Subject: Display model of our ocean current turbine

Hello,

We are a start-up developing a floating twin-rotor ocean current turbine. Once it is in the water nobody can see it, so we need a 1:25 display model for investors, ports and fishing communities. The first is wanted for this season's exhibitions, then about three a year. Details of the hull may still change between them.

The real machine has two-bladed rotors of 11 m diameter, turning in opposite directions on axes 16 m apart. They sit at the stern of two nacelles joined by a cross beam 0.9 m thick. A third pod lies midway, its axis 3.15 m above the rotor axes. All pods are 3 m in diameter. The nacelle bodies are 12.25 m long and the third pod's is 16.25 m, without their domed ends. Our arrangement drawing fixes the other outside shapes. Please show the machine afloat, with its mooring and power cable, beside our 360 x 240 x 3 mm plaque.

Visitors should see it from all sides and from above, with dust and fingers kept off. Our staff will open it and turn the rotors by hand, and the rotors must stay where they are left. Expect a hand's 100 N forward on the beam, or downward on a pod's stern or a rotor hub, and a finger's 10 N on a blade tip.

Things get damaged at shows. Two of us must be able to change a rotor or a nacelle with hand tools, without cutting anything, and a rotor must not fit on the wrong side.

It has to stay within 1.5 m square, 1.1 m high and 90 kg, with no single lift over 50 kg for the two of us. It lives indoors at 10 to 35 °C.

Kind regards

## Design

**1. Turn the machine into sizes and loads**

At 1:25 the rotors are 440 mm across on axes 640 mm apart. The pods are 120 mm in diameter, the middle one 126 mm above the rotor axes, and the beam is 36 mm thick. Four load cases follow:
- A push on the beam, 522 mm over the floor: 100 N x 0.522 m = 52 N m at the foot of the stand.
- A hand on the middle pod's stern dome, 439 mm aft of centre: 44 N m in whatever carries that pod.
- A hand on a hub's aft edge, 326 mm aft of the beam's axis: 33 N m of twist in the beam.
- A finger near a blade tip, at radius 214 mm: 10 N.

**2. Float it on one post**

Two posts under the nacelles would relieve the beam, but a nacelle could then come off only after its post was unbolted. One central post leaves both free. A 60 x 2 mm stainless tube has a section modulus of 5,114 mm³, so 52 N m gives 10 MPa. Strength does not need 60 mm. The wide bore does take a 55.2 mm spigot, which keeps the body upright while its four M5 screws are out.

Rotor axes 522 mm up leave 302 mm under the tips. Axes at 700 mm would still fit under 1.1 m, but they make the cover taller and its lift higher.

The post stands 120 mm aft of the base's middle, which gives the mooring room to run to an eye 710 mm ahead. The aft feet support the base to about 470 mm behind the post, so a hand on the 439 mm dome stays inside them.

**3. A clear cover that two people can lift**

A hinged door would put a frame and gaps in the view. I use a loose five-sided acrylic cover, standing in a rebate round the base. Inside it is 1,284 mm square and 840 mm high, which leaves 102 mm beside the blade tips and 98 mm above them.

- Panes, 5 mm: 4 x 1,289 x 855 x 5 mm at 1.19 g/cm³ = 26 kg. At 8 mm they would weigh 42 kg and put the cover at 59 kg, over the limit.
- Lid, 8 mm: 16 kg. As a simply supported plate it sags about 7 mm under its own weight (0.004 x 93 Pa x 1.29⁴ m⁴ / 156 N m); 5 mm sheet would sag clearly more.
- Handles, two on each side pane: 0.9 kg with their plates and screws. Each takes 43 kg x 9.81 / 4 = 105 N, 40 mm out from the pane. On the handle's own two feet, 20 mm wide together, that would bend the acrylic to about 25 MPa. A 150 mm aluminium plate on each face of the pane brings it down to about 3.4 MPa.

The cover has 2 mm of play a side. Cooling from 20 to 10 °C shrinks it by 0.9 mm overall (70 x 10⁻⁶ x 1,284 x 10). The acrylic floor moves on its plywood too, so elastic transfer tape holds it.

**4. A metal spar inside a printed beam**

A load-bearing printed beam would need a plastic joint where each nacelle comes off, and a plug of the size below would see more than the 45 to 50 MPa that printed nylon bears. Instead, a 30 x 15 x 2 mm aluminium tube carries the load, and hollow nylon skins with 2.5 mm walls give the shape. A milled centre block holds the spar. At each end a milled block plugs into it and is saddled to the nacelle.

The plug, 25.6 x 10.6 mm, is the most stressed plain section in the beam. The twist gives 44 MPa of shear, and the 70 mm overhang gives 15 MPa of bending. Combined, that is about 78 MPa, against a yield near 275 MPa for 6061-T6.

Each wing skin is bonded to its nacelle. After two M4 cross screws are undone from below, both slide off the spar together.

**5. Pods from tube, with ends made to fit**

Printed shells would need filling and sanding over the surfaces that visitors look along. Sawn ABS tube, 120 mm outside with a 3 mm wall, comes smooth. Its bore may lie anywhere from 113 to 115 mm, so I measure each length first. Domes, stern barrels and internal doublers are then printed to it, with a 0.3 mm glue gap round the spigots. The nacelle's aft length is printed in one with a bulkhead, since the rotor bearing needs something to screw to.

**6. Rotors that turn and then stay**

Ball bearings would let an unbalanced rotor drift. I use two oil-soaked sintered bushes on an 8 mm ground shaft, with a felt ring between them gripping it by 0.3 mm a side. I estimate 9 N mm of drag against 1 N mm of unbalance; a finger at the tip needs about 0.04 N to turn it.

The bushes sit 42 mm apart in one aluminium sleeve, reamed through, so their alignment does not depend on a print. A hand on the hub's aft edge puts 100 x 64/42 + 100 = 252 N on the aft bush, or 2.6 MPa. The left shaft sees 5 N m on 36 mm³ where its flat begins, which is 140 MPa, against a yield near 240 MPa for soft 303 stainless.

The left shaft is longer, with its flat 2.5 mm from the axis; the right one's is at 3 mm. The right shaft cannot enter the left hub, and the left shaft stops the right hub short of its seat.

A bearing unit taken out whole could carry its shaft, and so its rotor, to the other nacelle. Its three M4 screws therefore stand 18.5 mm from the axis on the left and 20.5 mm on the right. Screw holes and spigot give 0.55 mm of play against those 2 mm, so no screw starts on the wrong side.

**7. Blades that survive a finger**

Blades, hubs and cones are resin, for thin edges and a smooth surface; the blades take a tough grade. A 12 mm root with one flat sets the pitch. At the root, 10 N x 162 mm gives about 13 MPa in the resin alone. A bonded 3 mm carbon rod crosses the joint and runs out to radius 128 mm. Beyond it the blade thins: at radius 184 mm, 10 N x 30 mm on about 18 mm³ gives 17 MPa, about the highest in the blade.

**8. Cords that let go**

There is no wiring. Braided 3 mm cords show the mooring and the power cable. Cords glued into the pods would have to be cut before a nacelle came off. Each of the five pod ends therefore has a steel plug, held by a magnet in a small socket. I expect about 3 N of hold against 0.2 N of cord weight.

**Making three a year**

So few pieces, on a hull that may change, rule out moulds.
- Sawn: pod tubes, spar, clamp bar, post and pine rails.
- Milled or turned: centre block, end blocks, bearing sleeves, shafts and cord plugs.
- Laser-cut: floor, lid, plaque, post plates, handle plates and felt; the plaque's rest is also folded.
- Routed: baseboard, and the panes, whose edges must take cement.
- Sintered nylon: beam skins, pod support, stern barrels, fairings, doublers, post spigot and cord sockets. Hollow ones need openings for the powder.
- Resin: domes, hatches, ducts and rotor pieces. Hollow ones need drains.
- Bought: bushes, collars, rods, magnets, inserts, tee nuts, feet, eye, handles, cords and screws.

**Putting it together**

1. Screw the baseboard to its rails, fit nuts and feet, and lay the floor.
2. Weld and polish the post with its plates; bolt it down.
3. Bond each sleeve in its fairing and let it cure. Press in the bushes with the felt between, then fit shaft and collars.
4. Build the nacelles, with the bearing units screwed in last and dry.
5. Screw the post's spigot to the centre block, then the spar, which covers those screws. Add centre cover and middle pod, slide on wings and nacelles, drive the cross screws, and fit flaps and ducts.
6. Lower the body into the post and drive the M5 screws.
7. Fit rotors, cords and plaque; bolt the handles to the bonded cover and lower it.

For service, one M3 screw frees a rotor. Three M4 screws under the hub free its bearing unit.

**Check against the brief**

- Scale sizes: met for those in section 1 and for the pod bodies, 490 and 650 mm long. Other outside shapes: still to be compared with the arrangement drawing. Opposite rotation: met, by mirrored blades. Mooring, power cable and 360 x 240 x 3 mm plaque: met.
- View from all sides and above, fingers kept off: met by the clear cover. Dust: to be tested, since the cover stands loose in its rebate.
- Footprint: met, 1,380 x 1,300 mm with the handles, within 1,500 mm square. Height: met, 911 mm of 1,100.
- Mass: met by estimate, 79 kg of 90; to be weighed.
- Heaviest lift: met, 43 kg of 50, if the other 36 kg is moved separately from the cover. It must rise about 760 mm to clear an upright blade, which makes it the most awkward job here. A suction cup that let go would drop the cover on someone's feet, so it has four fixed handles. They show, and their holes in 5 mm acrylic need a load test before release.
- Hand loads: to be tested. Apart from the shafts (see below), the metal pieces calculate well, but nylon, resin, inserts and bonds need proof. The forward inserts in the pod support's feet may see 100 x 413/52/2 = 397 N each, and the forward one in the middle pod 100 x 392/74 = 530 N.
- Finger load: to be tested; calculated at 17 MPa.
- Rotors stay put: to be tested.
- Rotor and nacelle changes: met with hex keys, by one M3 screw for a rotor, or two M4 screws and the cord plugs for a nacelle. No wrong side: met for a rotor changed on its shaft, by the shafts' flats and lengths, and for a bearing unit taken out with its shaft, by its screw circle. Blades are bonded, so one broken blade costs a whole rotor.
- 10 to 35 °C: met for the cover's fit. The lid's sag will grow with time and should be watched. Its creep at 35 °C has to be worked out before release; a 10 mm lid would add 4 kg, which the lift still allows.
- First one this season: not shown; the suppliers' lead times have to be collected.

Two more weak spots. The body's centre of mass lies about 41 mm aft of the post, which adds some 2 N m; with a hand on the dome that makes 46 N m, under the post's 52 N m, so I carry no ballast. And 100 N on the tip of the end cone, beyond the hub, doubles the shaft's stress to 280 MPa and could bend it. That stays open: both shafts must change to a harder steel, such as 17-4 PH.

design.py (build123d, millimetres) builds the pieces and their assembly, and ends with product, the parts list, where each made piece names the folder of its shop programs. Its other words: bodies: what moves as one, the first standing still; joins: how the copies of a body hold; joints: a tree, each at 0 in the pose drawn; holds_by: the pair that keeps a setting, or hand, or load; loose: taken away before the rest moves; cables: drawn only; order: each copy with the way it comes from, and how far; show: about six seconds of the product at work; yearly: how many are made in a year; spec: the ratings, loads, sizes and flows of such a product. Part 1 of 2:

FILE: design.py
"""Display model, 1:25, of a floating twin-rotor ocean current turbine, on its stand.

x runs along the beam, y toward the bow, z up; the post stands on the z axis.
"""
import math

from build123d import *


# ---- Layout
ROTOR_D = 440
HALF_SPAN = 320  # post to each rotor axis
AXIS_H = 522  # rotor axes over the blue floor
POD_RISE = 126  # middle pod over the rotor axes
LEFT_ANGLE, RIGHT_ANGLE = 10, -28  # where the rotors rest, clockwise from level
GLUE = 0.1  # bond line on a saddle
PLAY = 0.2  # each side of a printed peg, spigot or key, and of a raw tube in or round another piece
WIDE_PLAY = 0.3  # each side of a printed spigot in a barrel, and of a turned piece in a printed bore
LEAD, SMALL_LEAD = 0.5, 0.3  # lead-in chamfers
PEG_L = 5  # locating pegs
CLEAR = {3: 3.4, 4: 4.5, 5: 5.5, 6: 6.6}  # clearance holes, ISO 273 medium
TAP_DRILL = {3: 2.5, 4: 3.3, 5: 4.2}
COUNTERSINK = {d: 2.24 * d for d in (4, 6)}  # for ISO 10642 heads
INSERT_D, INSERT_L = 5.6, 8  # seat of an M4 heat-set insert, 0.7 under its knurl

# ---- Base
BASE, BASE_Y = 1280, 120  # its side, and its middle ahead of the post
FLOOR_T, FLOOR_R = 3, 2
ANCHOR_Y = 710
BOARD, BOARD_T, BOARD_R, BOARD_PLAY = 1200, 18, 3, 0.4
RAIL_W, RAIL_H = 80, 40
LEDGE_W, LEDGE_DEPTH = 10, 12  # the rebate round the frame, in which the cover stands
FRAME = BASE + 2 * LEDGE_W
LIP = (FRAME - BOARD) / 2  # from the rail's outside to the baseboard's rebate
BOARD_SCREW_IN, BOARD_SCREW_PITCH, BOARD_SCREW_HEAD, BOARD_PILOT = 15, 330, 8, 2.5
BOARD_SCREW_ROW = [k * BOARD_SCREW_PITCH for k in (-1.5, -0.5, 0.5, 1.5)]
FEET_H, FEET_X, FEET_IN, FEET_PILOT, FEET_PILOT_DEPTH = 20, 560, 30, 3.6, 24
TEE_NUT_HOLE, TEE_NUT_SCREW_R, SMALL_PILOT = 8.5, 8.75, 2
DECK = FEET_H + RAIL_H + FLOOR_T  # top of the blue floor
AXIS_Z = DECK + AXIS_H

# ---- Clear cover
COVER_H = 840  # inside, over the floor
PANE_T, LID_T, COVER_PLAY, PANE_LEAD = 5, 8, 2, 2  # the play, on each side, takes the acrylic's swelling
COVER_IN = BASE + 2 * COVER_PLAY
COVER_FOOT = DECK - FLOOR_T - LEDGE_DEPTH
PANE_L, PANE_H = COVER_IN + PANE_T, DECK + COVER_H - COVER_FOOT
HANDLE_PITCH, HANDLE_W, HANDLE_BAR, HANDLE_H, HANDLE_THREAD = 120, 20, 10, 40, 12
HANDLE_PLATE_L, HANDLE_PLATE_W, HANDLE_PLATE_T, HANDLE_PLATE_R = 150, 50, 3, 5
HANDLE_X, HANDLE_UP = 250, 350  # from the middle of a side pane, and over its foot
HANDLE_AT = [(k * HANDLE_X, HANDLE_UP - PANE_H / 2) for k in (-1, 1)]

# ---- Plaque
PLAQUE_W, PLAQUE_H, PLAQUE_T, PLAQUE_R = 360, 240, 3, 2
PLAQUE_AT, PLAQUE_TURN, PLAQUE_TILT = (-228, -296), 54, 16
REST_W, REST_T, REST_R, REST_CORNER = 300, 1.5, 1.5, 5
REST_TOE, REST_UPRIGHT, REST_END = 40, 160, 215  # behind the plaque's front edge

# ---- Post
POST_D = 60
POST_WALL, POST_SHORT = 2, 2  # it ends inside both plates
PLATE_L, PLATE_W, PLATE_T, PLATE_R = 150, 120, 6, 4
PLATE_HOLES = (120, 90)
PLATE_BORE = POST_D + 2 * PLAY
POST_SPIGOT_D, POST_SPIGOT_L = POST_D - 2 * POST_WALL - 0.8, 54  # keeps the body on the post while its screws are out
POST_SPIGOT_WALL, POST_SPIGOT_TOP, POST_SPIGOT_LEAD = 8, 12, (3, 6)
SPIGOT_SCREW_X, SPIGOT_SCREW_SUNK = 14, 0.3  # their heads lie under the spar

# ---- Beam
BEAM_T, BEAM_STERN, BEAM_SHOULDER = 36, -75, 65
WING_ROOT = 90
WING_SEAM = 0.5  # between each wing and the centre cover
CENTRE_L = 2 * (WING_ROOT - WING_SEAM)
FLAP_L, FLAP_CHORD, FLAP_BELLY, FLAP_EDGE = 142, 52, 12.5, 5
FLAP_X = WING_ROOT + FLAP_L / 2
BEAM_NOSE, SKIN = 55, 2.5
RIB_T, RIB_X, RIB_WINDOW, RIB_WINDOW_Y = 3, 190, (36, 18), 45
SADDLE_T, SADDLE_PLAY = 4, 1  # closes the wing's tip, round the end block, and is bonded to the nacelle
FLAP_PEG_D, FLAP_PEG_IN, POWDER_HOLE = 12, 12, 16
SPAR_W, SPAR_H, SPAR_WALL, SPAR_L = 30, 15, 2, 500
SPAR_PLAY = 0.6  # in the block's channel and the wings' ribs
SPAR_SCREW_X, CROSS_SCREW_X, ACCESS_D = 45, (218, 240), 8  # an access hole passes an M4 head
BAR_L, BAR_W, BAR_T = 120, 25, 5  # clamp bar inside the spar
BLOCK_W, BLOCK_T, BLOCK_R, BLOCK_PLAY = 110, 13, 3, 0.8
CHANNEL_W, CHANNEL_DEPTH = SPAR_W + SPAR_PLAY, BLOCK_T - (BEAM_T - SPAR_H) / 2
POCKET_L, POCKET_W, POCKET_Y, POCKET_DEPTH, POCKET_R = 90, 30, 36, 8, 6
PILOT_D, PILOT_DEPTH = POST_SPIGOT_D + 2 * PLAY, 3
LEG_SCREWS, LEG_CBORE_DEPTH, LEG_INSERT_DEPTH, PILLAR_D = (132, 52), 4.5, 11, 12
END_W, END_H, END_R = 90, 20, 3  # head of the spar's end block
PLUG_L, PLUG_R = 40, 1.5
PLUG_W, PLUG_H = (side - 2 * (SPAR_WALL + PLAY) for side in (SPAR_W, SPAR_H))
PLUG_Y = -PLAY  # the plug lies on the spar's floor, and all its play is above it

# ---- Pods
POD_D = 120
NACELLE_L, SEAM_Y, SEAM_W, SEAM_DEPTH = 490, -130, 1, 0.8
MIDDLE_STERN, MIDDLE_BOW = -371, 279
FLANGE_D, FLANGE_T, FLANGE_R, DOME_SKIRT = 134, 5, 0.8, 3
HATCH_D, HATCH_T, HATCH_NECK_D, HATCH_H, HATCH_R = 36, 3, 28, 7, 1
MIDDLE_HATCHES = [(-290, 43), (-36, 0), (212, 43)]  # y, degrees from the top
NACELLE_HATCH = (175, 43)  # mirrored on the left nacelle
POD_WALL, SPIGOT_L, HATCH_PEG, POD_SCREW_PITCH = 3, 8, 10, 74
POD_R, POD_BORE_R = POD_D / 2, POD_D / 2 - POD_WALL
# The three barrels are sawn from one length of tube and keep its raw bore, which may be 113 to 115.
BARREL_BORE = 114  # set to the mean bore of that length, before the domes, stern barrels and doublers are printed to it
SPIGOT_R = BARREL_BORE / 2 - WIDE_PLAY
DOUBLER_L, DOUBLER_W, DOUBLER_T = 116, 36, 10
BULKHEAD_T, BULKHEAD_HOLE, BULKHEAD_BOSS_D, BULKHEAD_BOSS_L = 4, 26, 13, 10  # the web in the stern barrel

# ---- Cords
CORD_D = 3
FERRULE_ROOT_D, FERRULE_TIP_D, FERRULE_L = 9, 8, 4  # a ferrule and the head of its plug make one cone
CORD_PLUG_TIP_D, CORD_PLUG_L = 6, 7.5
CORD_PLUG_SEAM = 0.5  # the head stands clear of the ferrule, so that the pin bottoms on the magnet
CORD_PIN_D, CORD_PIN_L, CORD_BORE, CORD_GRIP, DRILL_POINT = 4, 7, 3.2, 6, 118
MAGNET_D, MAGNET_T = 4, 3
FERRULE_PEG, FERRULE_BORE, FERRULE_FLOOR, FERRULE_VENT = 7, CORD_PIN_D + 2 * WIDE_PLAY, 1.5, 2
CORD_PLUG_AT = POD_R + FERRULE_L + CORD_PLUG_SEAM  # from the pod's axis
MAGNET_AT = CORD_PLUG_AT - CORD_PIN_L - MAGNET_T
POWER_Y, MIDDLE_CORD_Y, CORD_LEAN = (-45, -30), -278, 30  # where the ferrules stand; on a nacelle they lean inboard from the keel
BRIDLE_Y = 135

# ---- Pod support and cable ducts; heights from the rotor axes
SUPPORT_Y, SUPPORT_WEB = -10, 5
LEG_OUTSIDE = [(79, BEAM_T / 2), (70, 52), (56, 110)]
LEG_INSIDE = [(52, BEAM_T / 2), (55.5, 45), (54, 92)]
LEG_HALF_CHORD = [(SUPPORT_Y - BEAM_STERN, BEAM_T / 2), (72, 62), (96, 110)]
LEG_BLEND, LEG_TOES, LEG_LAND = 10, (43, 86.5), 1.5  # each foot runs out into the beam, and ends in a land
DUCT_D, DUCT_X, DUCT_Y, DUCT_BEND, DUCT_LEAN = 17, 34, -158, 20, 11
DUCT_FLANGE_D, DUCT_FLANGE_T = 24, 4
DUCT_PAD_W, DUCT_PAD_L, DUCT_PAD_T = 64, 28, 4
DUCT_PEG = 10

# ---- Stern fairing and rotor bearing; stations are measured aft from the stern barrel's end
FAIRING_RIM, FAIRING_BELLY, FAIRING_CROWN, FAIRING_L = 4, (46, 11.5), 17, 30
GLAND_R, GLAND_TO, NECK_R = 31, 23, 26
HUB_AT = FAIRING_L + 1
FAIRING_SEAM, FAIRING_PLAY = 0.4, 0.3  # its rim stands clear, so that the screws draw its back on to the bulkhead
FAIRING_SCREW_R = {-1: 18.5, 1: 20.5}  # a bearing unit fits its own nacelle only. Keys: -1 left, 1 right
FAIRING_SCREWS_FROM, FAIRING_SCREW_SEAT, FAIRING_PILLAR_D = 30, 9, 11
BUSH_D, BUSH_OD, BUSH_L, BUSH_FLANGE_D, BUSH_FLANGE_T = 8, 12, 12, 16, 2  # flanged sintered bush, in an H7 seat
COLLAR_D, COLLAR_L, SET_SCREW_L, END_PLAY = 16, 8, 5, 0.2  # set collar DIN 705 A8
TUBE_D, NECK_BORE = 22, 22  # the fairing's stern tube, and the recess for the aft collar
SLEEVE_D, SLEEVE_L, SLEEVE_FLANGE_D, SLEEVE_FLANGE_T = 16, 50, 20, 2  # lines the stern tube and holds both bushes
AFT_COLLAR = HUB_AT - COLLAR_L  # flush with the end of the shaft's flat; the hub seats on it
SLEEVE_END = AFT_COLLAR - BUSH_FLANGE_T
SLEEVE_AT = SLEEVE_END - SLEEVE_L
SLEEVE_PROUD = 2  # its inboard end stands out of the nylon, so that the press bears on metal only
TUBE_AT, TUBE_END = SLEEVE_AT + SLEEVE_PROUD, SLEEVE_END - SLEEVE_FLANGE_T
INBOARD_COLLAR = SLEEVE_AT - BUSH_FLANGE_T - END_PLAY - COLLAR_L
FELT_T, FELT_SQUEEZE = 4, 0.3  # a felt ring between the bushes grips the shaft by so much a side
FELT_AT = SLEEVE_AT + BUSH_L - BUSH_FLANGE_T
SHAFT_D, SHAFT_TAIL = BUSH_D - 0.03, -42  # ground bar, 8 f7
# The longer shaft has the deeper flat, so that neither rotor goes home on the other side. Keys: -1 left, 1 right.
SHAFT_L, SHAFT_FLAT = {-1: 115, 1: 105}, {-1: 2.5, 1: 3}  # the flat is measured from the axis
SHAFT_REACH = {side: SHAFT_TAIL + length - HUB_AT for side, length in SHAFT_L.items()}  # into the hub

# ---- Rotor
HUB_R, HUB_L, BLADE_AT = 26, 50, 26
SOCKET_STEPS = [(42, 25), (47, 30), (34, 35), (22, 52)]  # diameter, reach from the axis
SOCKET_END = SOCKET_STEPS[-1][1]
NOSE_FLANGE_R, NOSE_FLANGE_T, NOSE_BASE_R, NOSE_TIP_R, NOSE_SHOULDER, NOSE_L = 23.5, 3, 20, 14, 39, 50
HUB_WALL, HUB_BAR_D, NOSE_WALL, NOSE_SPIGOT_L = 4, 16, 2, 5
ROOT_D, ROOT_L, ROOT_FLAT = 12, 12, 4.5
ROD_D, ROD_L, ROD_FROM = 3, 120, 8
HUB_BORE, HUB_BOSS_D, HUB_LEAD, HUB_END_ROOM, HUB_VENT = BUSH_D + 2 * PLAY, 20, 1, 1, 3
HUB_SCREW_AT, HUB_SCREW_SEAT, HUB_CBORE_D, HUB_SCREW_BAR_D = 24, 13, 6.5, 12  # the cross screw into the shaft
BLADE_ROWS = [  # radius, chord, thickness, how far it is an aerofoil, pitch angle
    (SOCKET_END, 20, 20, 0, 20),
    (58, 25, 18, 0.15, 20),
    (66, 35, 14, 0.4, 20),
    (75, 39, 11, 0.5, 20),
    (88, 35, 9.5, 0.5, 17),
    (108, 29, 7.5, 0.5, 13),
    (132, 24, 6.2, 0.5, 10),
    (158, 20, 4.6, 0.5, 7),
    (184, 16.5, 3.6, 0.5, 5),
    (204, 14, 3, 0.5, 4),
    (214, 12, 2.6, 0.5, 3),
    (ROTOR_D / 2, 7, 2, 0.5, 3),
]

UP = (Align.CENTER, Align.CENTER, Align.MIN)
DOWN = (Align.CENTER, Align.CENTER, Align.MAX)


def grid(size):
    """The four corners of a hole pattern."""
    return [(i * size[0] / 2, j * size[1] / 2) for i, j in ((-1, -1), (1, -1), (1, 1), (-1, 1))]


def around(radius, start):
    """Three places on a circle."""
    return [(radius * math.cos(math.radians(start + a)), radius * math.sin(math.radians(start + a))) for a in (0, 120, 240)]


def fairing_screws(side):
    return around(FAIRING_SCREW_R[side], FAIRING_SCREWS_FROM)


def spigot_screws():
    return [(-SPIGOT_SCREW_X, 0), (SPIGOT_SCREW_X, 0)]


def ferrules(side):
    """Where cords leave a pod, as y and degrees from its top; side is -1 on the left, 1 on the right, 0 in the middle."""
    stations = {-1: (BRIDLE_Y, *POWER_Y), 1: (BRIDLE_Y,), 0: (MIDDLE_CORD_Y,)}[side]
    return [(y, 180 + side * CORD_LEAN) for y in stations]


def tee_nuts():
    """On the base, from its middle."""
    return [(x, y - BASE_Y) for x, y in grid(PLATE_HOLES)]


def tee_nut_screws():
    return [(x + u, y + v) for x, y in tee_nuts() for u, v in around(TEE_NUT_SCREW_R, 0)]


def board_screws():
    reach, along = BOARD / 2 - BOARD_SCREW_IN, BOARD_SCREW_ROW
    return [*((a, -reach) for a in along), *((reach, a) for a in along), *((-a, reach) for a in along), *((-reach, -a) for a in along)]


def cross_screws():
    """Along the spar, from its middle."""
    return [side * x for side in (-1, 1) for x in CROSS_SCREW_X]


def half_section(*points):
    """A closed outline of radius and height, to revolve about z."""
    with BuildSketch(Plane.XZ) as outline:
        Polygon(*points, align=None)
    return outline.sketch


def beam_section(x, inset=0):
    """The beam across its span: a box with an elliptic nose."""
    half = BEAM_T / 2 - inset
    with BuildSketch(Plane.YZ.offset(x)) as section:
        with Locations((BEAM_SHOULDER, 0)):
            Ellipse(BEAM_NOSE - inset, half)
            Rectangle(BEAM_SHOULDER - BEAM_STERN - inset, 2 * half, align=(Align.MAX, Align.CENTER))
    return section.sketch


# ---------------------------------------------------------------- base
def make_frame_rail():
    with BuildPart() as rail:
        with BuildSketch():
            Polygon((-FRAME / 2, 0), (FRAME / 2, 0), (FRAME / 2 - RAIL_W, RAIL_W), (RAIL_W - FRAME / 2, RAIL_W), align=None)
        extrude(amount=RAIL_H)
        with Locations((0, LIP, RAIL_H)):  # rebate for the baseboard
            Box(FRAME, RAIL_W, BOARD_T, align=(Align.CENTER, Align.MIN, Align.MAX), mode=Mode.SUBTRACT)
        with Locations((0, 0, RAIL_H)):  # ledge for the cover
            Box(FRAME, LEDGE_W, LEDGE_DEPTH, align=(Align.CENTER, Align.MIN, Align.MAX), mode=Mode.SUBTRACT)
        with Locations(*[(x, LIP + BOARD_SCREW_IN) for x in BOARD_SCREW_ROW]):
            Hole(BOARD_PILOT / 2)
        with Locations((FEET_X, FEET_IN, 0)):  # pilot for the foot
            Cylinder(FEET_PILOT / 2, FEET_PILOT_DEPTH, align=UP, mode=Mode.SUBTRACT)
    return rail.part


def make_baseboard():
    with BuildPart() as board:
        with BuildSketch():
            RectangleRounded(BOARD - BOARD_PLAY, BOARD - BOARD_PLAY, BOARD_R)
        extrude(amount=-BOARD_T)
        with Locations(*board_screws()):
            CounterSinkHole(CLEAR[4] / 2, BOARD_SCREW_HEAD / 2, counter_sink_angle=90)
        with Locations(*tee_nuts()):
            Hole(TEE_NUT_HOLE / 2)
        with Locations(*tee_nut_screws(), (0, ANCHOR_Y - BASE_Y)):
            Hole(SMALL_PILOT / 2)
    return board.part


def make_floor():
    with BuildPart() as floor:
        with BuildSketch():
            RectangleRounded(BASE, BASE, FLOOR_R)
            with Locations(*tee_nuts()):
                Circle(TEE_NUT_HOLE / 2, mode=Mode.SUBTRACT)
            with Locations((0, ANCHOR_Y - BASE_Y)):
                Circle(CLEAR[4] / 2, mode=Mode.SUBTRACT)
        extrude(amount=FLOOR_T)
    return floor.part


def make_cover_pane():
    """One wall of the cover, its inside on z = 0; each wall laps the end of the next."""
    with BuildPart() as pane:
        Box(PANE_L, PANE_H, PANE_T, align=DOWN)
        chamfer(pane.edges().group_by(Axis.Z)[-1].sort_by(Axis.Y)[0], PANE_LEAD)  # leads the foot over the floor's edge
    return pane.part


def make_side_pane():
    """A cover pane with the holes for two handles."""
    with BuildPart() as pane:
        add(make_cover_pane())
        with Locations(*HANDLE_AT), GridLocations(HANDLE_PITCH, 0, 2, 1):
            Hole(CLEAR[5] / 2)
    return pane.part


def make_handle_plate():
    """One on each face of a side pane spreads a handle's pull."""
    with BuildPart() as plate:
        with BuildSketch():
            RectangleRounded(HANDLE_PLATE_L, HANDLE_PLATE_W, HANDLE_PLATE_R)
            with GridLocations(HANDLE_PITCH, 0, 2, 1):
                Circle(CLEAR[5] / 2, mode=Mode.SUBTRACT)
        extrude(amount=HANDLE_PLATE_T)
    return plate.part


def make_cover_lid():
    with BuildPart() as lid:
        Box(PANE_L + PANE_T, PANE_L + PANE_T, LID_T, align=UP)
    return lid.part


def make_plaque():
    with BuildPart() as plaque:
        with BuildSketch():
            RectangleRounded(PLAQUE_W, PLAQUE_H, PLAQUE_R, align=(Align.CENTER, Align.MIN))
        extrude(amount=PLAQUE_T)
    return plaque.part


def make_plaque_rest():
    """A Z of sheet: a foot, an upright, and a sloping flange for the plaque, whose front edge is the origin."""
    tilt = math.radians(PLAQUE_TILT)
    back, front = REST_UPRIGHT, REST_UPRIGHT - REST_T
    knee_out, knee_in = (front, front * math.tan(tilt)), (back, back * math.tan(tilt) - REST_T / math.cos(tilt))
    end = (REST_END, REST_END * math.tan(tilt))
    with BuildPart() as rest:
        with BuildSketch(Plane.YZ) as section:
            Polygon((REST_TOE, 0), (back, 0), knee_in, (end[0] + REST_T * math.sin(tilt), end[1] - REST_T * math.cos(tilt)),
                    end, knee_out, (front, REST_T), (REST_TOE, REST_T), align=None)
            for corners, radius in (((knee_in, (front, REST_T)), REST_R), ((knee_out, (back, 0)), REST_R + REST_T)):
                fillet([section.vertices().sort_by_distance((*corner, 0))[0] for corner in corners], radius)
        extrude(amount=REST_W / 2, both=True)
        fillet([edge for edge in rest.edges() if abs(edge.length - REST_T) < 0.001], REST_CORNER)
    return rest.part


# ---------------------------------------------------------------- post
def make_post():
    with BuildPart() as post:
        with BuildSketch():
            Circle(POST_D / 2)
            Circle(POST_D / 2 - POST_WALL, mode=Mode.SUBTRACT)
        extrude(amount=AXIS_H - BEAM_T / 2 - 2 * POST_SHORT)
    return post.part


def post_plate():
    with BuildSketch() as plate:
        RectangleRounded(PLATE_L, PLATE_W, PLATE_R)
        Circle(PLATE_BORE / 2, mode=Mode.SUBTRACT)
    return plate.sketch


def make_foot_plate():
    with BuildPart() as plate:
        extrude(post_plate(), amount=PLATE_T)
        with Locations((0, 0, PLATE_T)), Locations(*grid(PLATE_HOLES)):
            CounterSinkHole(CLEAR[6] / 2, COUNTERSINK[6] / 2, counter_sink_angle=90)  # ISO 10642 M6
    return plate.part


def make_top_plate():
    with BuildPart() as plate:
        extrude(post_plate(), amount=PLATE_T)
        with Locations(*grid(PLATE_HOLES)):
            Hole(CLEAR[5] / 2)
        with Locations(*grid(LEG_SCREWS)):  # ways to the middle pod's screws
            Hole(ACCESS_D / 2)
    return plate.part


def make_post_spigot():
    """Hangs from the centre block's register at z = 0, and slides into the post."""
    outside, (lead_r, lead_l) = POST_SPIGOT_D / 2, POST_SPIGOT_LEAD
    inside = outside - POST_SPIGOT_WALL
    with BuildPart() as spigot:
        revolve(half_section((0, 0), (outside - LEAD, 0), (outside, -LEAD), (outside, lead_l - POST_SPIGOT_L), (outside - lead_r, -POST_SPIGOT_L),
                             (inside, -POST_SPIGOT_L), (inside, -POST_SPIGOT_TOP), (0, -POST_SPIGOT_TOP)), Axis.Z)
        with Locations(*spigot_screws()):
            Hole(INSERT_D / 2)
    return spigot.part


# ---------------------------------------------------------------- beam
def make_centre_block():
    """Its underside, on z = 0, sits on the post's top plate."""
    with BuildPart() as block:
        with BuildSketch():
            RectangleRounded(CENTRE_L, BLOCK_W, BLOCK_R)
        extrude(amount=BLOCK_T)
        with BuildSketch(Plane.XY.offset(BLOCK_T)):  # channel for the spar
            Rectangle(CENTRE_L, CHANNEL_W)
        extrude(amount=-CHANNEL_DEPTH, mode=Mode.SUBTRACT)
        with BuildSketch(Plane.XY.offset(BLOCK_T)), GridLocations(0, 2 * POCKET_Y, 1, 2):
            RectangleRounded(POCKET_L, POCKET_W, POCKET_R)
        extrude(amount=-POCKET_DEPTH, mode=Mode.SUBTRACT)
        Cylinder(PILOT_D / 2, PILOT_DEPTH, align=UP, mode=Mode.SUBTRACT)  # register for the post's spigot
        chamfer(block.faces().sort_by(Axis.Z)[0].inner_wires().edges(), LEAD)
        with Locations((0, 0, BLOCK_T - CHANNEL_DEPTH)), Locations(*spigot_screws()):
            CounterSinkHole(CLEAR[4] / 2, COUNTERSINK[4] / 2 + SPIGOT_SCREW_SUNK, counter_sink_angle=90)  # ISO 10642 M4
        with Locations(*grid(PLATE_HOLES)):
            Hole(5 / 2)  # M5
        with GridLocations(2 * SPAR_SCREW_X, 0, 2, 1):
            Hole(4 / 2)  # M4
        with Locations(*grid(LEG_SCREWS)):
            Hole(CLEAR[4] / 2)
            Cylinder(ACCESS_D / 2, LEG_CBORE_DEPTH, align=UP, mode=Mode.SUBTRACT)
    return block.part


def make_spar():
    with BuildPart() as spar:
        with BuildSketch(Plane.YZ):
            Rectangle(SPAR_W, SPAR_H)
            Rectangle(SPAR_W - 2 * SPAR_WALL, SPAR_H - 2 * SPAR_WALL, mode=Mode.SUBTRACT)
        extrude(amount=SPAR_L / 2, both=True)
        with GridLocations(2 * SPAR_SCREW_X, 0, 2, 1):  # the heads pass the top wall and bear on the clamp bar
            Cylinder(ACCESS_D / 2, SPAR_H, align=UP, mode=Mode.SUBTRACT)
            Cylinder(CLEAR[4] / 2, SPAR_H, align=DOWN, mode=Mode.SUBTRACT)
        with Locations(*[(x, 0) for x in cross_screws()]):
            Cylinder(CLEAR[4] / 2, SPAR_H, align=DOWN, mode=Mode.SUBTRACT)
    return spar.part


def make_clamp_bar():
    """Spreads the two spar screws' pull to the spar's side walls."""
    with BuildPart() as bar:
        Box(BAR_L, BAR_W, BAR_T, align=UP)
        with GridLocations(2 * SPAR_SCREW_X, 0, 2, 1):
            Hole(CLEAR[4] / 2)
    return bar.part


def make_end_block():
    """Plug up along z from its shoulder; the saddle below fits the nacelle."""
    axis = HALF_SPAN - SPAR_L / 2
    with BuildPart() as block:
        with BuildSketch():
            RectangleRounded(END_W, END_H, END_R)
        extrude(amount=-END_H)
        with Locations((0, 0, -axis)):
            Cylinder(POD_R, 2 * END_W, rotation=(0, 90, 0), mode=Mode.SUBTRACT)
        with BuildSketch(), Locations((0, PLUG_Y)):
            RectangleRounded(PLUG_W, PLUG_H, PLUG_R)
        extrude(amount=PLUG_L)
        chamfer(block.edges().group_by(Axis.Z)[-1], LEAD)
        with GridLocations(POD_SCREW_PITCH, 0, 2, 1):
            Hole(CLEAR[4] / 2)
        with Locations(Plane.XZ), Locations(*[(0, SPAR_L / 2 - x) for x in CROSS_SCREW_X]):
            Hole(4 / 2)  # M4
    return block.part


def make_centre_cover():
    """The middle of the beam's skin, lowered over the centre block."""
    block_top = BLOCK_T - BEAM_T / 2
    with BuildPart() as cover:
        extrude(beam_section(-CENTRE_L / 2), amount=CENTRE_L)
        extrude(beam_section(-CENTRE_L / 2, SKIN), amount=CENTRE_L, mode=Mode.SUBTRACT)
        for side in (-1, 1):  # a rib under each foot of the pod support stands on the block
            extrude(beam_section(side * LEG_SCREWS[0] / 2), amount=RIB_T / 2, both=True)
        with Locations((0, 0, block_top)):
            Box(CENTRE_L, BLOCK_W + BLOCK_PLAY, BEAM_T, align=DOWN, mode=Mode.SUBTRACT)
        Box(CENTRE_L, SPAR_W + SPAR_PLAY, SPAR_H + SPAR_PLAY, mode=Mode.SUBTRACT)
        with Locations((0, 0, block_top)), Locations(*grid(LEG_SCREWS)):  # pillars that carry the pod support
            Cylinder(PILLAR_D / 2, BEAM_T - BLOCK_T, align=UP)
            Hole(CLEAR[4] / 2)
        with Locations(Plane.XZ), GridLocations(2 * DUCT_X, 0, 2, 1):
            Cylinder(DUCT_PEG / 2, -BEAM_STERN, align=UP, mode=Mode.SUBTRACT)
    return cover.part


def make_right_wing():
    """The outer skin of the beam; bonded to its nacelle, it slides off the spar with it once the cords are unplugged."""
    with BuildPart() as wing:
        extrude(beam_section(WING_ROOT), amount=HALF_SPAN - WING_ROOT)
        extrude(beam_section(WING_ROOT + RIB_T, SKIN), amount=RIB_X - WING_ROOT - RIB_T, mode=Mode.SUBTRACT)
        extrude(beam_section(RIB_X + RIB_T, SKIN), amount=HALF_SPAN - POD_R - SADDLE_T - RIB_X - RIB_T, mode=Mode.SUBTRACT)
        with Locations((HALF_SPAN, 0, 0)):
            Cylinder(POD_R + GLUE, NACELLE_L, rotation=(90, 0, 0), mode=Mode.SUBTRACT)
        with BuildSketch(Plane.YZ.offset(SPAR_L / 2)):  # way for the end block
            RectangleRounded(END_W + 2 * SADDLE_PLAY, END_H + 2 * SADDLE_PLAY, END_R)
        extrude(amount=POD_R, mode=Mode.SUBTRACT)
        with BuildSketch(Plane.YZ):  # way for the spar, and windows that let the powder out
            Rectangle(SPAR_W + SPAR_PLAY, SPAR_H + SPAR_PLAY)
            with GridLocations(2 * RIB_WINDOW_Y, 0, 2, 1):
                SlotOverall(*RIB_WINDOW)
        extrude(amount=RIB_X + RIB_T, mode=Mode.SUBTRACT)
        with Locations(Plane.XZ), Locations((FLAP_X, 0)), GridLocations(FLAP_L - 2 * FLAP_PEG_IN, 0, 2, 1):
            Cylinder(FLAP_PEG_D / 2, -BEAM_STERN, align=UP, mode=Mode.SUBTRACT)
        with Locations(*[(x, 0) for x in CROSS_SCREW_X]):  # the cross screws are reached from below
            Cylinder(ACCESS_D / 2, BEAM_T, align=DOWN, mode=Mode.SUBTRACT)
    return wing.part


def make_left_wing():
    with BuildPart() as wing:
        add(make_right_wing())
        mirror(about=Plane.YZ, mode=Mode.REPLACE)
    return wing.part


def flap_section(x, inset=0):
    half, edge, tip = BEAM_T / 2 - inset, FLAP_EDGE / 2 - inset * 0.6, -FLAP_CHORD + FLAP_EDGE / 2 + 3 * inset
    with BuildSketch(Plane.YZ.offset(x)) as section:
        with BuildLine():
            ThreePointArc((-inset, half), (-FLAP_CHORD / 2, FLAP_BELLY - inset), (tip, edge))
            ThreePointArc((tip, edge), (tip - edge, 0), (tip, -edge))
            ThreePointArc((tip, -edge), (-FLAP_CHORD / 2, inset - FLAP_BELLY), (-inset, -half))
            Line((-inset, -half), (-inset, half))
        make_face()
    return section.sketch


def make_flap():
    """Trailing edge of a wing; its ends are solid behind the pegs."""
    hollow = FLAP_L - 4 * FLAP_PEG_IN + FLAP_PEG_D
    with BuildPart() as flap:
        extrude(flap_section(-FLAP_L / 2), amount=FLAP_L, dir=(1, 0, 0))
        extrude(flap_section(-hollow / 2, SKIN), amount=hollow, dir=(1, 0, 0), mode=Mode.SUBTRACT)
        with Locations(Plane.XZ):
            with GridLocations(FLAP_L - 2 * FLAP_PEG_IN, 0, 2, 1):
                Cylinder(FLAP_PEG_D / 2 - PLAY, PEG_L, align=DOWN)
            with GridLocations(FLAP_L / 4, 0, 3, 1):
                Cylinder(POWDER_HOLE / 2, 2 * SKIN, align=UP, mode=Mode.SUBTRACT)
        chamfer(flap.edges().group_by(Axis.Y)[-1], LEAD)
    return flap.part


def between_arcs(plane, side):
    """The face between an arc through three points and its mirror image."""
    other = [(-x, z) for x, z in side]
    with BuildSketch(plane) as face:
        with BuildLine():
            ThreePointArc(*side)
            ThreePointArc(*other)
            Line(side[0], other[0])
            Line(side[-1], other[-1])
        make_face()
    return face.sketch


def make_pod_support():
    """Two curved legs, joined by a web that cradles the middle pod; from the side they widen toward the pod, and their feet blend into the beam."""
    with BuildPart() as support:
        with BuildSketch(Plane.XZ) as legs:
            add(between_arcs(Plane.XY, LEG_OUTSIDE))
            add(between_arcs(Plane.XY, LEG_INSIDE), mode=Mode.SUBTRACT)
            with Locations((0, BEAM_T / 2)), GridLocations(sum(LEG_TOES), 0, 2, 1):
                Rectangle(LEG_TOES[1] - LEG_TOES[0], LEG_LAND, align=(Align.CENTER, Align.MIN))
            fillet([corner for corner in legs.vertices().group_by(Axis.Y)[1] if LEG_TOES[0] + 1 < abs(corner.X) < LEG_TOES[1] - 1], LEG_BLEND)
        extrude(amount=POD_D, both=True)
        with BuildSketch(Plane.XZ):  # the web
            with Locations((0, POD_RISE)):
                Circle(POD_R + SUPPORT_WEB)
            with Locations((0, LEG_INSIDE[-1][1])):
                Rectangle(2 * POD_D, POD_R, align=(Align.CENTER, Align.MAX), mode=Mode.INTERSECT)
        extrude(amount=POD_D, both=True)
        with Locations((0, 0, POD_RISE)):
            Cylinder(POD_R, 3 * POD_D, rotation=(90, 0, 0), mode=Mode.SUBTRACT)
        extrude(between_arcs(Plane.YZ.shift_origin((0, SUPPORT_Y, 0)), LEG_HALF_CHORD), amount=POD_D, both=True, mode=Mode.INTERSECT)
        with Locations((0, 0, BEAM_T / 2)), Locations(*grid(LEG_SCREWS)):
            Cylinder(INSERT_D / 2, LEG_INSERT_DEPTH, align=UP, mode=Mode.SUBTRACT)
        with Locations(Location((0, SUPPORT_Y, POD_RISE - POD_R - SUPPORT_WEB), (0, 180, 0))), GridLocations(0, POD_SCREW_PITCH, 1, 2):
            CounterSinkHole(CLEAR[4] / 2, COUNTERSINK[4] / 2, 2 * SUPPORT_WEB, 90)  # ISO 10642 M4
    return support.part


def make_cable_ducts():
    """Two elbows from the middle pod's keel into the beam, joined by a pad; the pegs stand dry, so they come off with the pod."""
    lean = math.radians(DUCT_LEAN)
    with BuildPart() as ducts:
        with BuildLine(Plane((DUCT_X, 0, 0), x_dir=(0, 1, 0), z_dir=(math.cos(lean), 0, math.sin(lean)))) as path:
            FilletPolyline((BEAM_STERN, 0), (DUCT_Y, 0), (DUCT_Y, POD_RISE - POD_R / 2), radius=DUCT_BEND)
        wall = Plane.XZ.offset(-BEAM_STERN)
        with BuildSketch(wall), Locations((DUCT_X, 0)):
            Circle(DUCT_D / 2)
        sweep(path=path.line)
        with Locations(wall), Locations((DUCT_X, 0)):
            Cylinder(DUCT_FLANGE_D / 2, DUCT_FLANGE_T, align=UP)
            Cylinder(DUCT_PEG / 2 - PLAY, PEG_L, align=DOWN)
        chamfer(ducts.edges().group_by(Axis.Y)[-1], LEAD)
        mirror(about=Plane.YZ)
        with BuildSketch(Plane.XZ.offset(-DUCT_Y)), Locations((0, POD_RISE)):
            Circle(POD_R + DUCT_PAD_T)
            Rectangle(DUCT_PAD_W, POD_D, align=(Align.CENTER, Align.MAX), mode=Mode.INTERSECT)
        extrude(amount=DUCT_PAD_L / 2, both=True)
        with Locations((0, DUCT_Y, POD_RISE)):
            Cylinder(POD_R + GLUE, POD_D, rotation=(90, 0, 0), mode=Mode.SUBTRACT)
    return ducts.part


# ---------------------------------------------------------------- pods
def nacelle_holes(side):
    """Holes in a nacelle's wall as y, degrees from the top, diameter; side is -1 on the left, 1 on the right."""
    screws = [(k * POD_SCREW_PITCH / 2, -90 * side, CLEAR[4]) for k in (-1, 1)]
    cords = [(y, angle, FERRULE_PEG) for y, angle in ferrules(side)]
    return [*screws, *cords, (NACELLE_HATCH[0], NACELLE_HATCH[1] * side, HATCH_PEG)]


def middle_holes():
    screws = [(SUPPORT_Y + k * POD_SCREW_PITCH / 2, 180, CLEAR[4]) for k in (-1, 1)]
    return [*screws, *((y, angle, FERRULE_PEG) for y, angle in ferrules(0)), *((y, angle, HATCH_PEG) for y, angle in MIDDLE_HATCHES)]


def barrel(stern, bow, holes):
    with BuildPart() as tube:
        with BuildSketch(Plane.XZ.offset(-bow)):
            Circle(POD_R)
            Circle(BARREL_BORE / 2, mode=Mode.SUBTRACT)
        extrude(amount=bow - stern)
        for y, angle, d in holes:
            with Locations(Location((0, y, 0), (0, angle, 0))):
                Cylinder(d / 2, POD_D, align=UP, mode=Mode.SUBTRACT)
    return tube.part


def make_middle_barrel():
    return barrel(MIDDLE_STERN, MIDDLE_BOW, middle_holes())


def make_left_barrel():
    return barrel(SEAM_Y + SEAM_W / 2, NACELLE_L / 2, nacelle_holes(-1))


def make_right_barrel():
    return barrel(SEAM_Y + SEAM_W / 2, NACELLE_L / 2, nacelle_holes(1))


def stern_barrel(side):
    """The aft length of a nacelle, in one with the bulkhead that carries the fairing; the bead behind its spigot is the floor of the ring line."""
    line = -NACELLE_L / 2 - SEAM_Y
    aft, shoulder, bead, bore = line + SEAM_W / 2, line - SEAM_W / 2, POD_R - SEAM_DEPTH, SPIGOT_R - SKIN
    end, hole, back = shoulder - SPIGOT_L, BULKHEAD_HOLE / 2, -SPIGOT_L - BULKHEAD_T
    with BuildPart() as stern:
        revolve(half_section(
            (POD_BORE_R + LEAD, -FAIRING_SEAM), (POD_R, -FAIRING_SEAM), (POD_R, aft), (bead, aft), (bead, shoulder), (SPIGOT_R, shoulder),
            (SPIGOT_R, end + 2 * LEAD), (SPIGOT_R - 2 * LEAD, end), (bore, end), (bore, aft + SKIN), (POD_BORE_R, aft + 2 * SKIN),
            (POD_BORE_R, back), (hole, back), (hole, -SPIGOT_L), (POD_BORE_R, -SPIGOT_L), (POD_BORE_R, -FAIRING_SEAM - LEAD)), Axis.Z)
        with Locations((0, 0, -SPIGOT_L)), Locations(*fairing_screws(side)):
            Cylinder(BULKHEAD_BOSS_D / 2, BULKHEAD_BOSS_L, align=DOWN)
            Hole(INSERT_D / 2)
    return stern.part


def make_left_stern_barrel():
    return stern_barrel(-1)


def make_right_stern_barrel():
    return stern_barrel(1)


def make_dome():
    """Flanged end of a pod; the flange seats on the barrel at z = 0."""
    centre, bore = FLANGE_T + DOME_SKIRT, SPIGOT_R - SKIN
    with BuildPart() as dome:
        with BuildSketch(Plane.XZ):
            with BuildLine():
                Polyline((POD_R - SKIN, centre), (bore, 0), (bore, -SPIGOT_L), (SPIGOT_R - 2 * LEAD, -SPIGOT_L), (SPIGOT_R, 2 * LEAD - SPIGOT_L),
                         (SPIGOT_R, 0), (FLANGE_D / 2, 0), (FLANGE_D / 2, FLANGE_T), (POD_R, FLANGE_T), (POD_R, centre))
                CenterArc((0, centre), POD_R, 0, 90)
                CenterArc((0, centre), POD_R - SKIN, 0, 90)
                Line((0, centre + POD_R), (0, centre + POD_R - SKIN))
            make_face()
        revolve(axis=Axis.Z)
        fillet(dome.edges().filter_by(GeomType.CIRCLE).group_by(SortBy.RADIUS)[-1], FLANGE_R)
    return dome.part


def make_hatch():
    """A manhole lid on its coaming; the origin lies on the pod's axis."""
    top = POD_R + HATCH_H
    with BuildPart() as hatch:
        with Locations((0, 0, top)):
            Cylinder(HATCH_D / 2, HATCH_T, align=DOWN)
            fillet(hatch.edges().group_by(Axis.Z)[-1], HATCH_R)
            Cylinder(HATCH_NECK_D / 2, 2 * HATCH_H, align=DOWN)
        Cylinder(POD_R + GLUE, POD_D, rotation=(90, 0, 0), mode=Mode.SUBTRACT)
        with Locations((0, 0, POD_BORE_R)):
            Cylinder(HATCH_PEG / 2 - PLAY, HATCH_H, align=UP)
        chamfer(hatch.edges().group_by(Axis.Z)[0], LEAD)
    return hatch.part


def make_doubler():
    """Backs the barrel's wall and holds two inserts; the origin lies on the pod's axis."""
    with BuildPart() as doubler:
        with BuildSketch(Plane.XZ):
            Circle(BARREL_BORE / 2)
            with Locations((0, BARREL_BORE / 2 - DOUBLER_T)):
                Rectangle(DOUBLER_W, POD_R, align=(Align.CENTER, Align.MIN), mode=Mode.INTERSECT)
        extrude(amount=DOUBLER_L / 2, both=True)
        with GridLocations(0, POD_SCREW_PITCH, 1, 2):
            Cylinder(INSERT_D / 2, POD_D, align=UP, mode=Mode.SUBTRACT)
    return doubler.part


def make_cord_ferrule():
    """The socket for a cord's plug, with a magnet bonded on its floor; the origin lies on the pod's axis."""
    mouth, end = POD_R + FERRULE_L, MAGNET_AT - FERRULE_FLOOR
    with BuildPart() as ferrule:
        with Locations((0, 0, mouth)):
            Cone(FERRULE_ROOT_D / 2, FERRULE_TIP_D / 2, FERRULE_L + LEAD, align=DOWN)
        Cylinder(POD_R + GLUE, POD_D, rotation=(90, 0, 0), mode=Mode.SUBTRACT)
        with Locations((0, 0, mouth)):
            Cylinder(FERRULE_PEG / 2 - PLAY, mouth - end, align=DOWN)
        chamfer(ferrule.edges().group_by(Axis.Z)[0], SMALL_LEAD)
        with Locations((0, 0, mouth)):
            CounterSinkHole(FERRULE_BORE / 2, FERRULE_BORE / 2 + LEAD, mouth - MAGNET_AT, 90)
            Hole(FERRULE_VENT / 2)
    return ferrule.part


def make_cord_plug():
    """A cord's end is bonded in its head; the pin, under z = 0, stands dry in a ferrule and pulls out by hand."""
    bore, floor = CORD_BORE / 2, CORD_PLUG_L - CORD_GRIP
    point = floor - bore / math.tan(math.radians(DRILL_POINT / 2))
    with BuildPart() as plug:
        Cylinder(CORD_PIN_D / 2, CORD_PIN_L, align=DOWN)
        chamfer(plug.edges().group_by(Axis.Z)[0], SMALL_LEAD)
        Cone(FERRULE_TIP_D / 2, CORD_PLUG_TIP_D / 2, CORD_PLUG_L, align=UP)
        revolve(half_section((0, point), (bore, floor), (bore, CORD_PLUG_L - SMALL_LEAD), (bore + SMALL_LEAD, CORD_PLUG_L), (0, CORD_PLUG_L)),
                Axis.Z, mode=Mode.SUBTRACT)
    return plug.part


# ---------------------------------------------------------------- rotor bearing
def stern_fairing(side):
    """Closes a nacelle and carries the bearing sleeve in its stern tube; its three screws lie under the hub."""
    spigot, belly = POD_BORE_R - FAIRING_PLAY, FAIRING_BELLY
    bore, roof, tube = spigot - SKIN, FAIRING_CROWN - SKIN, TUBE_D / 2
    with BuildPart() as fairing:
        with BuildSketch(Plane.XZ):
            with BuildLine():
                Polyline((bore, FAIRING_RIM - 0.5), (bore, -SPIGOT_L), (spigot - LEAD, -SPIGOT_L), (spigot, LEAD - SPIGOT_L),
                         (spigot, 0), (POD_R, 0), (POD_R, FAIRING_RIM))
                ThreePointArc((POD_R, FAIRING_RIM), belly, (GLAND_R, FAIRING_CROWN))
                Polyline((GLAND_R, FAIRING_CROWN), (GLAND_R, GLAND_TO - 1), (GLAND_R - 1, GLAND_TO), (NECK_R, GLAND_TO), (NECK_R, FAIRING_L),
                         (NECK_BORE / 2, FAIRING_L), (NECK_BORE / 2, TUBE_END), (0, TUBE_END), (0, TUBE_AT), (tube - LEAD, TUBE_AT),
                         (tube, TUBE_AT + LEAD), (tube, roof), (GLAND_R - 1, roof))
                ThreePointArc((GLAND_R - 1, roof), (belly[0] - 1, belly[1] - SKIN), (bore, FAIRING_RIM - 0.5))
            make_face()
        revolve(axis=Axis.Z)
        for k in range(3):  # ribs from the tube through each pillar to the spigot
            with BuildSketch(Plane.XZ.rotated((0, 0, FAIRING_SCREWS_FROM + 120 * k))):
                Polygon((0, -SPIGOT_L), (bore + 1, -SPIGOT_L), (bore + 1, FAIRING_RIM), (belly[0], belly[1] - 1), (GLAND_R, FAIRING_CROWN - 1),
                        (0, FAIRING_CROWN - 1), align=None)
            extrude(amount=RIB_T / 2, both=True)
        with Locations(*fairing_screws(side)):
            with Locations((0, 0, -SPIGOT_L)):  # pillars down to the bulkhead
                Cylinder(FAIRING_PILLAR_D / 2, FAIRING_CROWN + SPIGOT_L, align=UP)
            with Locations((0, 0, FAIRING_L)):
                CounterBoreHole(CLEAR[4] / 2, ACCESS_D / 2, FAIRING_L - FAIRING_SCREW_SEAT)
        with Locations((0, 0, TUBE_END)):  # the sleeve is bonded in here, with its flange on the floor of the recess
            CounterSinkHole(SLEEVE_D / 2 + WIDE_PLAY, SLEEVE_D / 2 + WIDE_PLAY + SMALL_LEAD, SLEEVE_L, 90)
    return fairing.part


def make_left_stern_fairing():
    return stern_fairing(-1)


def make_right_stern_fairing():
    return stern_fairing(1)


def make_bearing_sleeve():
    """One bore, reamed through to H7, seats both bushes in line; the flange's aft face is z = 0."""
    with BuildPart() as sleeve:
        Cylinder(SLEEVE_D / 2, SLEEVE_L, align=DOWN)
        chamfer(sleeve.edges().group_by(Axis.Z)[0], LEAD)
        Cylinder(SLEEVE_FLANGE_D / 2, SLEEVE_FLANGE_T, align=DOWN)
        with Locations((0, 0, 0), Location((0, 0, -SLEEVE_L), (180, 0, 0))):
            CounterSinkHole(BUSH_OD / 2, BUSH_OD / 2 + LEAD, SLEEVE_L, 90)
    return sleeve.part


def shaft(side):
    """z = 0 is the hub's face; from there aft it has a flat toward -y, with a tapped hole for the hub's screw."""
    with BuildPart() as rod:
        with Locations((0, 0, SHAFT_REACH[side])):
            Cylinder(SHAFT_D / 2, SHAFT_L[side], align=DOWN)
        chamfer(rod.edges().filter_by(GeomType.CIRCLE), LEAD)
        with Locations((0, -SHAFT_FLAT[side], 0)):
            Box(BUSH_D, BUSH_D, SHAFT_L[side], align=(Align.CENTER, Align.MAX, Align.MIN), mode=Mode.SUBTRACT)
        with Locations(Location((0, 0, HUB_SCREW_AT), (90, 0, 0))):
            Hole(3 / 2)  # M3
    return rod.part


def make_left_shaft():
    return shaft(-1)


def make_right_shaft():
    return shaft(1)


def make_drag_washer():
    with BuildPart() as washer:
        with BuildSketch():
            Circle(BUSH_OD / 2)
            Circle(BUSH_D / 2 - FELT_SQUEEZE, mode=Mode.SUBTRACT)
        extrude(amount=FELT_T)
    return washer.part


# ---------------------------------------------------------------- rotor
def root_section(play=0):
    """A blade's root: round, with a flat toward the bow that sets the pitch."""
    with BuildSketch() as section:
        Circle(ROOT_D / 2 - play)
        with Locations((0, ROOT_FLAT - play)):
            Rectangle(ROOT_D, ROOT_D, align=(Align.CENTER, Align.MIN), mode=Mode.SUBTRACT)
    return section.sketch


def shaft_section(side, lead=0):
    """The hub's bore; the screw draws the shaft's flat on to the flat here, so all the play is on the round."""
    with BuildSketch() as section:
        Circle(HUB_BORE / 2 + lead)
        with Locations((0, -SHAFT_FLAT[side] - lead)):
            Rectangle(HUB_BOSS_D, HUB_BOSS_D, align=(Align.CENTER, Align.MAX), mode=Mode.SUBTRACT)
    return section.sketch


def hub(side):
    """Seats on the aft collar at z = 0; the shaft's flat keys it and a cross screw holds it. The blades leave it along x."""
    depth = SHAFT_REACH[side] + HUB_END_ROOM
    inside = HUB_R - HUB_WALL
    sockets = [Plane((0, 0, BLADE_AT), x_dir=(0, -k, 0), z_dir=(k, 0, 0)) for k in (-1, 1)]
    with BuildPart() as body:
        Cylinder(HUB_R, HUB_L, align=UP)
        chamfer(body.edges().filter_by(GeomType.CIRCLE), 2 * LEAD)
        with Locations(*sockets):
            start = 0
            for d, reach in SOCKET_STEPS:
                with Locations((0, 0, start)):
                    Cylinder(d / 2, reach - start, align=UP)
                start = reach
        with Locations((0, 0, HUB_WALL)):
            Cylinder(inside, HUB_L, align=UP, mode=Mode.SUBTRACT)
        with Locations((0, 0, BLADE_AT)):  # a bar across the hollow holds the rods
            Cylinder(HUB_BAR_D / 2, 2 * HUB_R, rotation=(0, 90, 0))
        with Locations(Location((0, 0, HUB_SCREW_AT), (90, 0, 0))):  # and one the other way takes the screw
            Cylinder(HUB_SCREW_BAR_D / 2, 2 * inside + HUB_WALL)
        Cylinder(HUB_BOSS_D / 2, depth + SKIN, align=UP)
        extrude(shaft_section(side), amount=depth, mode=Mode.SUBTRACT)
        loft([shaft_section(side, HUB_LEAD), Plane.XY.offset(HUB_LEAD) * shaft_section(side)], mode=Mode.SUBTRACT)
        Cylinder(HUB_VENT / 2, HUB_L, align=UP, mode=Mode.SUBTRACT)
        with Locations(Location((0, -HUB_R, HUB_SCREW_AT), (90, 0, 0))):  # from below, as the rotors rest
            CounterBoreHole(CLEAR[3] / 2, HUB_CBORE_D / 2, HUB_R - HUB_SCREW_SEAT, HUB_R + HUB_BORE / 2)
        for socket in sockets:
            extrude(socket.offset(SOCKET_END) * root_section(), amount=-ROOT_L - LEAD, mode=Mode.SUBTRACT)
        with Locations(*sockets), Locations((0, 0, ROD_FROM)):
            Cylinder(ROD_D / 2 + PLAY, SOCKET_END, align=UP, mode=Mode.SUBTRACT)
    return body.part


def make_left_hub():
    return hub(-1)


def make_right_hub():
    return hub(1)


def make_end_cone():
    spigot, bore, tip = HUB_R - HUB_WALL - PLAY, NOSE_BASE_R - NOSE_WALL, NOSE_TIP_R - NOSE_WALL
    with BuildPart() as cone:
        with BuildSketch(Plane.XZ):
            with BuildLine():
                Polyline((tip, NOSE_SHOULDER), (bore, NOSE_FLANGE_T), (bore, -NOSE_SPIGOT_L), (spigot - LEAD, -NOSE_SPIGOT_L),
                         (spigot, LEAD - NOSE_SPIGOT_L), (spigot, 0), (NOSE_FLANGE_R, 0), (NOSE_FLANGE_R, NOSE_FLANGE_T),
                         (NOSE_BASE_R, NOSE_FLANGE_T), (NOSE_TIP_R, NOSE_SHOULDER))
                TangentArc((0, NOSE_L), (NOSE_TIP_R, NOSE_SHOULDER), tangent=(1, 0))
                TangentArc((0, NOSE_L - NOSE_WALL), (tip, NOSE_SHOULDER), tangent=(1, 0))
                Line((0, NOSE_L), (0, NOSE_L - NOSE_WALL))
            make_face()
        revolve(axis=Axis.Z)
    return cone.part


def aerofoil(radius, chord, thickness, foil, pitch):
    """A blade section, from round (foil 0) to a blunt nose with a thin tail."""
    turns = [k * math.pi / 8 for k in range(16)]
    points = [(chord / 2 * (math.cos(t) - 0.5 * foil), thickness / 2 * math.sin(t) * (1 + foil * math.cos(t)) / (1 + 0.4 * foil ** 2)) for t in turns]
    with BuildSketch(Plane.XY.offset(radius).rotated((0, 0, pitch))) as section:
        add(Face(Wire([Edge.make_spline([Vector(p) for p in points], periodic=True, parameters=list(range(17)))])))
    return section.sketch


def make_right_blade():
    """Along z from the rotor's axis; it runs toward +x, clockwise as seen from the stern."""
    with BuildPart() as blade:
        loft([aerofoil(*row) for row in BLADE_ROWS])
        extrude(Plane.XY.offset(SOCKET_END) * root_section(PLAY), amount=-ROOT_L)
        chamfer(blade.edges().group_by(Axis.Z)[0], LEAD)
        Cylinder(ROD_D / 2 + PLAY, ROD_FROM + ROD_L + LEAD, align=UP, mode=Mode.SUBTRACT)
    return blade.part


def make_left_blade():
    with BuildPart() as blade:
        add(make_right_blade())
        mirror(about=Plane.YZ, mode=Mode.REPLACE)
    return blade.part


# ---------------------------------------------------------------- bought parts
def ring(bore, outside, height, align=UP):
    with BuildPart() as part:
        Cylinder(outside / 2, height, align=align)
        if bore:
            Hole(bore / 2)
    return part.part


def screw(d, length, head, key, top, point=None):
    """head: the head's outline as radius and height, from the axis; key: its hexagon socket, sunk from top."""
    point = point or [(d / 2, 0.1 * d - length), (0.4 * d, -length)]
    with BuildPart() as part:
        revolve(half_section(*head, *point, (0, -length)), Axis.Z)
        with BuildSketch(Plane.XY.offset(top)):
            RegularPolygon(key / 2, 6, major_radius=False)
        extrude(amount=-0.4 * d, mode=Mode.SUBTRACT)
    return part.part


def make_cap_screw(d, length):
    rim, key = {3: (2.75, 2.5), 4: (3.5, 3), 5: (4.25, 4)}[d]
    return screw(d, length, [(0, d), (rim - 0.1 * d, d), (rim, 0.9 * d), (rim, 0), (d / 2, 0)], key, d)


def make_countersunk_screw(d, length):
    return screw(d, length, [(0, 0), (COUNTERSINK[d] / 2, 0), (d / 2, -0.62 * d)], {4: 2.5, 6: 4}[d], 0)


def make_set_screw():
    return screw(4, SET_SCREW_L, [(0, 0), (2, 0)], 2, 0)


def make_insert():
    # The knurl, 6.3 across, melts into the seat's wall and is not drawn
    return ring(4, INSERT_D, INSERT_L, DOWN)

def make_bush():
    """The flange's underside is z = 0."""
    with BuildPart() as bush:
        Cylinder(BUSH_FLANGE_D / 2, BUSH_FLANGE_T, align=UP)
        Cylinder(BUSH_OD / 2, BUSH_L - BUSH_FLANGE_T, align=DOWN)
        Hole(BUSH_D / 2)
        rims = bush.edges().filter_by(GeomType.CIRCLE).group_by(Axis.Z)
        chamfer(rims[0] + rims[-1], 0.4)
    return bush.part


def make_magnet():
    with BuildPart() as magnet:
        Cylinder(MAGNET_D / 2, MAGNET_T, align=UP)
        chamfer(magnet.edges().filter_by(GeomType.CIRCLE), 0.15)
    return magnet.part


def make_collar():
    with BuildPart() as collar:
        Cylinder(COLLAR_D / 2, COLLAR_L, align=UP)
        Hole(BUSH_D / 2)
        chamfer(collar.edges().filter_by(GeomType.CIRCLE), SMALL_LEAD)
        with Locations(Location((0, 0, COLLAR_L / 2), (0, 90, 0))):
            Cylinder(4 / 2, COLLAR_D, align=UP, mode=Mode.SUBTRACT)  # M4
    return collar.part


def make_wood_screw(d, length):
    return screw(d, length, [(0, 0), (d, 0), (d / 2, -d / 2)], 0.6 * d, 0, [(d / 2, 1.2 * d - length), (0.04 * d, -length)])


def make_foot_screw():
    return screw(5.5, 25, [(0, 4.6), (3.5, 4.6), (5.2, 2.6), (5.2, 0), (2.75, 0)], 3, 4.6, [(2.75, -20.6), (0.55, -25)])


TEE_NUT_T, TEE_NUT_HEAD = 1.5, 1.8  # its flange, and the top of the wood screws in it


def make_tee_nut():
    with BuildPart() as nut:
        Cylinder(25 / 2, TEE_NUT_T, align=UP)
        with Locations((0, 0, TEE_NUT_T)):
            Cylinder(8 / 2, 10, align=DOWN)
            with PolarLocations(TEE_NUT_SCREW_R, 3):
                CounterSinkHole(3.5 / 2, 5.4 / 2, TEE_NUT_T, 90)
        Hole(6 / 2)
    return nut.part


FOOT_SEAT = 5.6  # from the rail to the face under the foot's screw head


def make_foot_washer():
    with BuildPart() as washer:
        with Locations((0, 0, -FOOT_SEAT)):
            add(ring(6.4, 14.6, 1))
    return washer.part


def make_rubber_foot():
    with BuildPart() as foot:
        Cone(32 / 2, 38 / 2, FEET_H, align=DOWN)
        fillet(foot.edges().group_by(Axis.Z)[0], 2)
        Hole(6.4 / 2)
        with Locations((0, 0, -FOOT_SEAT)):
            Cylinder(13 / 2, FEET_H, align=DOWN, mode=Mode.SUBTRACT)
        add(make_foot_washer(), mode=Mode.SUBTRACT)
    return foot.part


EYE_WIRE, EYE_BEND, EYE_STEM, EYE_THREAD, EYE_TIP = 3, 5.5, 6.3, 11.2, 4.8


def make_anchor_eye():
    gap = math.degrees(math.asin(0.8 * EYE_WIRE / EYE_BEND))
    with BuildPart() as eye:
        with Locations((0, 0, EYE_STEM)):
            Cylinder(EYE_WIRE / 2, EYE_STEM + EYE_THREAD - EYE_TIP, align=DOWN)
            Sphere(EYE_WIRE / 2)
        with Locations((0, 0, EYE_TIP - EYE_THREAD)):
            Cone(0.15, EYE_WIRE / 2, EYE_TIP, align=DOWN)
        with Locations(Location((0, 0, EYE_STEM + EYE_BEND), (90, 0, 0))):
            Torus(EYE_BEND, EYE_WIRE / 2, major_angle=360 - gap, rotation=(0, 0, -90))
    return eye.part


def make_cover_handle():
    """Its two tapped feet stand on z = 0."""
    with BuildPart() as handle:
        with BuildSketch(Plane.XZ):
            Rectangle(HANDLE_PITCH + HANDLE_BAR, HANDLE_H, align=(Align.CENTER, Align.MIN))
            Rectangle(HANDLE_PITCH - HANDLE_BAR, HANDLE_H - HANDLE_BAR, align=(Align.CENTER, Align.MIN), mode=Mode.SUBTRACT)
        extrude(amount=HANDLE_W / 2, both=True)
        fillet(handle.edges().filter_by(Axis.Y).group_by(Axis.Z)[-1], 0.8 * HANDLE_BAR)
        with GridLocations(HANDLE_PITCH, 0, 2, 1):
            Cylinder(5 / 2, HANDLE_THREAD, align=UP, mode=Mode.SUBTRACT)  # M5
    return handle.part


# ---------------------------------------------------------------- assembly
if __name__ == "__main__":
    aft, fore, over = Rot(90, 0, 0), Rot(-90, 0, 0), Rot(180, 0, 0)
    base = Pos(0, BASE_Y, DECK - FLOOR_T)
    rails = [Pos(0, BASE_Y, FEET_H) * Rot(0, 0, a) * Pos(0, -FRAME / 2, 0) for a in (0, 90, 180, 270)]
    panes = [Pos(0, BASE_Y, COVER_FOOT + PANE_H / 2) * Rot(0, 0, a) * Pos(PANE_T / 2, COVER_IN / 2, 0) * aft for a in (0, 90, 180, 270)]
    grips = [pane * Pos(*at, 0) for pane in panes[1::2] for at in HANDLE_AT]  # two on the left pane, then two on the right
    feet = [rail * Pos(FEET_X, FEET_IN, 0) for rail in rails]
    plaque_place = Pos(*PLAQUE_AT, DECK) * Rot(0, 0, PLAQUE_TURN)
    beam = Pos(0, 0, AXIS_Z)
    beam_under = AXIS_Z - BEAM_T / 2
    middle = beam * Pos(0, 0, POD_RISE)
    left, right = (beam * Pos(side * HALF_SPAN, 0, 0) for side in (-1, 1))
    sterns = [pod * Pos(0, -NACELLE_L / 2, 0) * aft for pod in (left, right)]
    rotors = [stern * Rot(0, 0, -angle) for stern, angle in zip(sterns, (LEFT_ANGLE, RIGHT_ANGLE))]
    hubs = [rotor * Pos(0, 0, HUB_AT) for rotor in rotors]
    sockets = [[at * Location(Plane((0, 0, BLADE_AT), x_dir=(0, -k, 0), z_dir=(k, 0, 0))) for k in (-1, 1)] for at in hubs]
    ends = [beam * Location(Plane((side * SPAR_L / 2, 0, 0), x_dir=(0, -side, 0), z_dir=(-side, 0, 0))) for side in (-1, 1)]
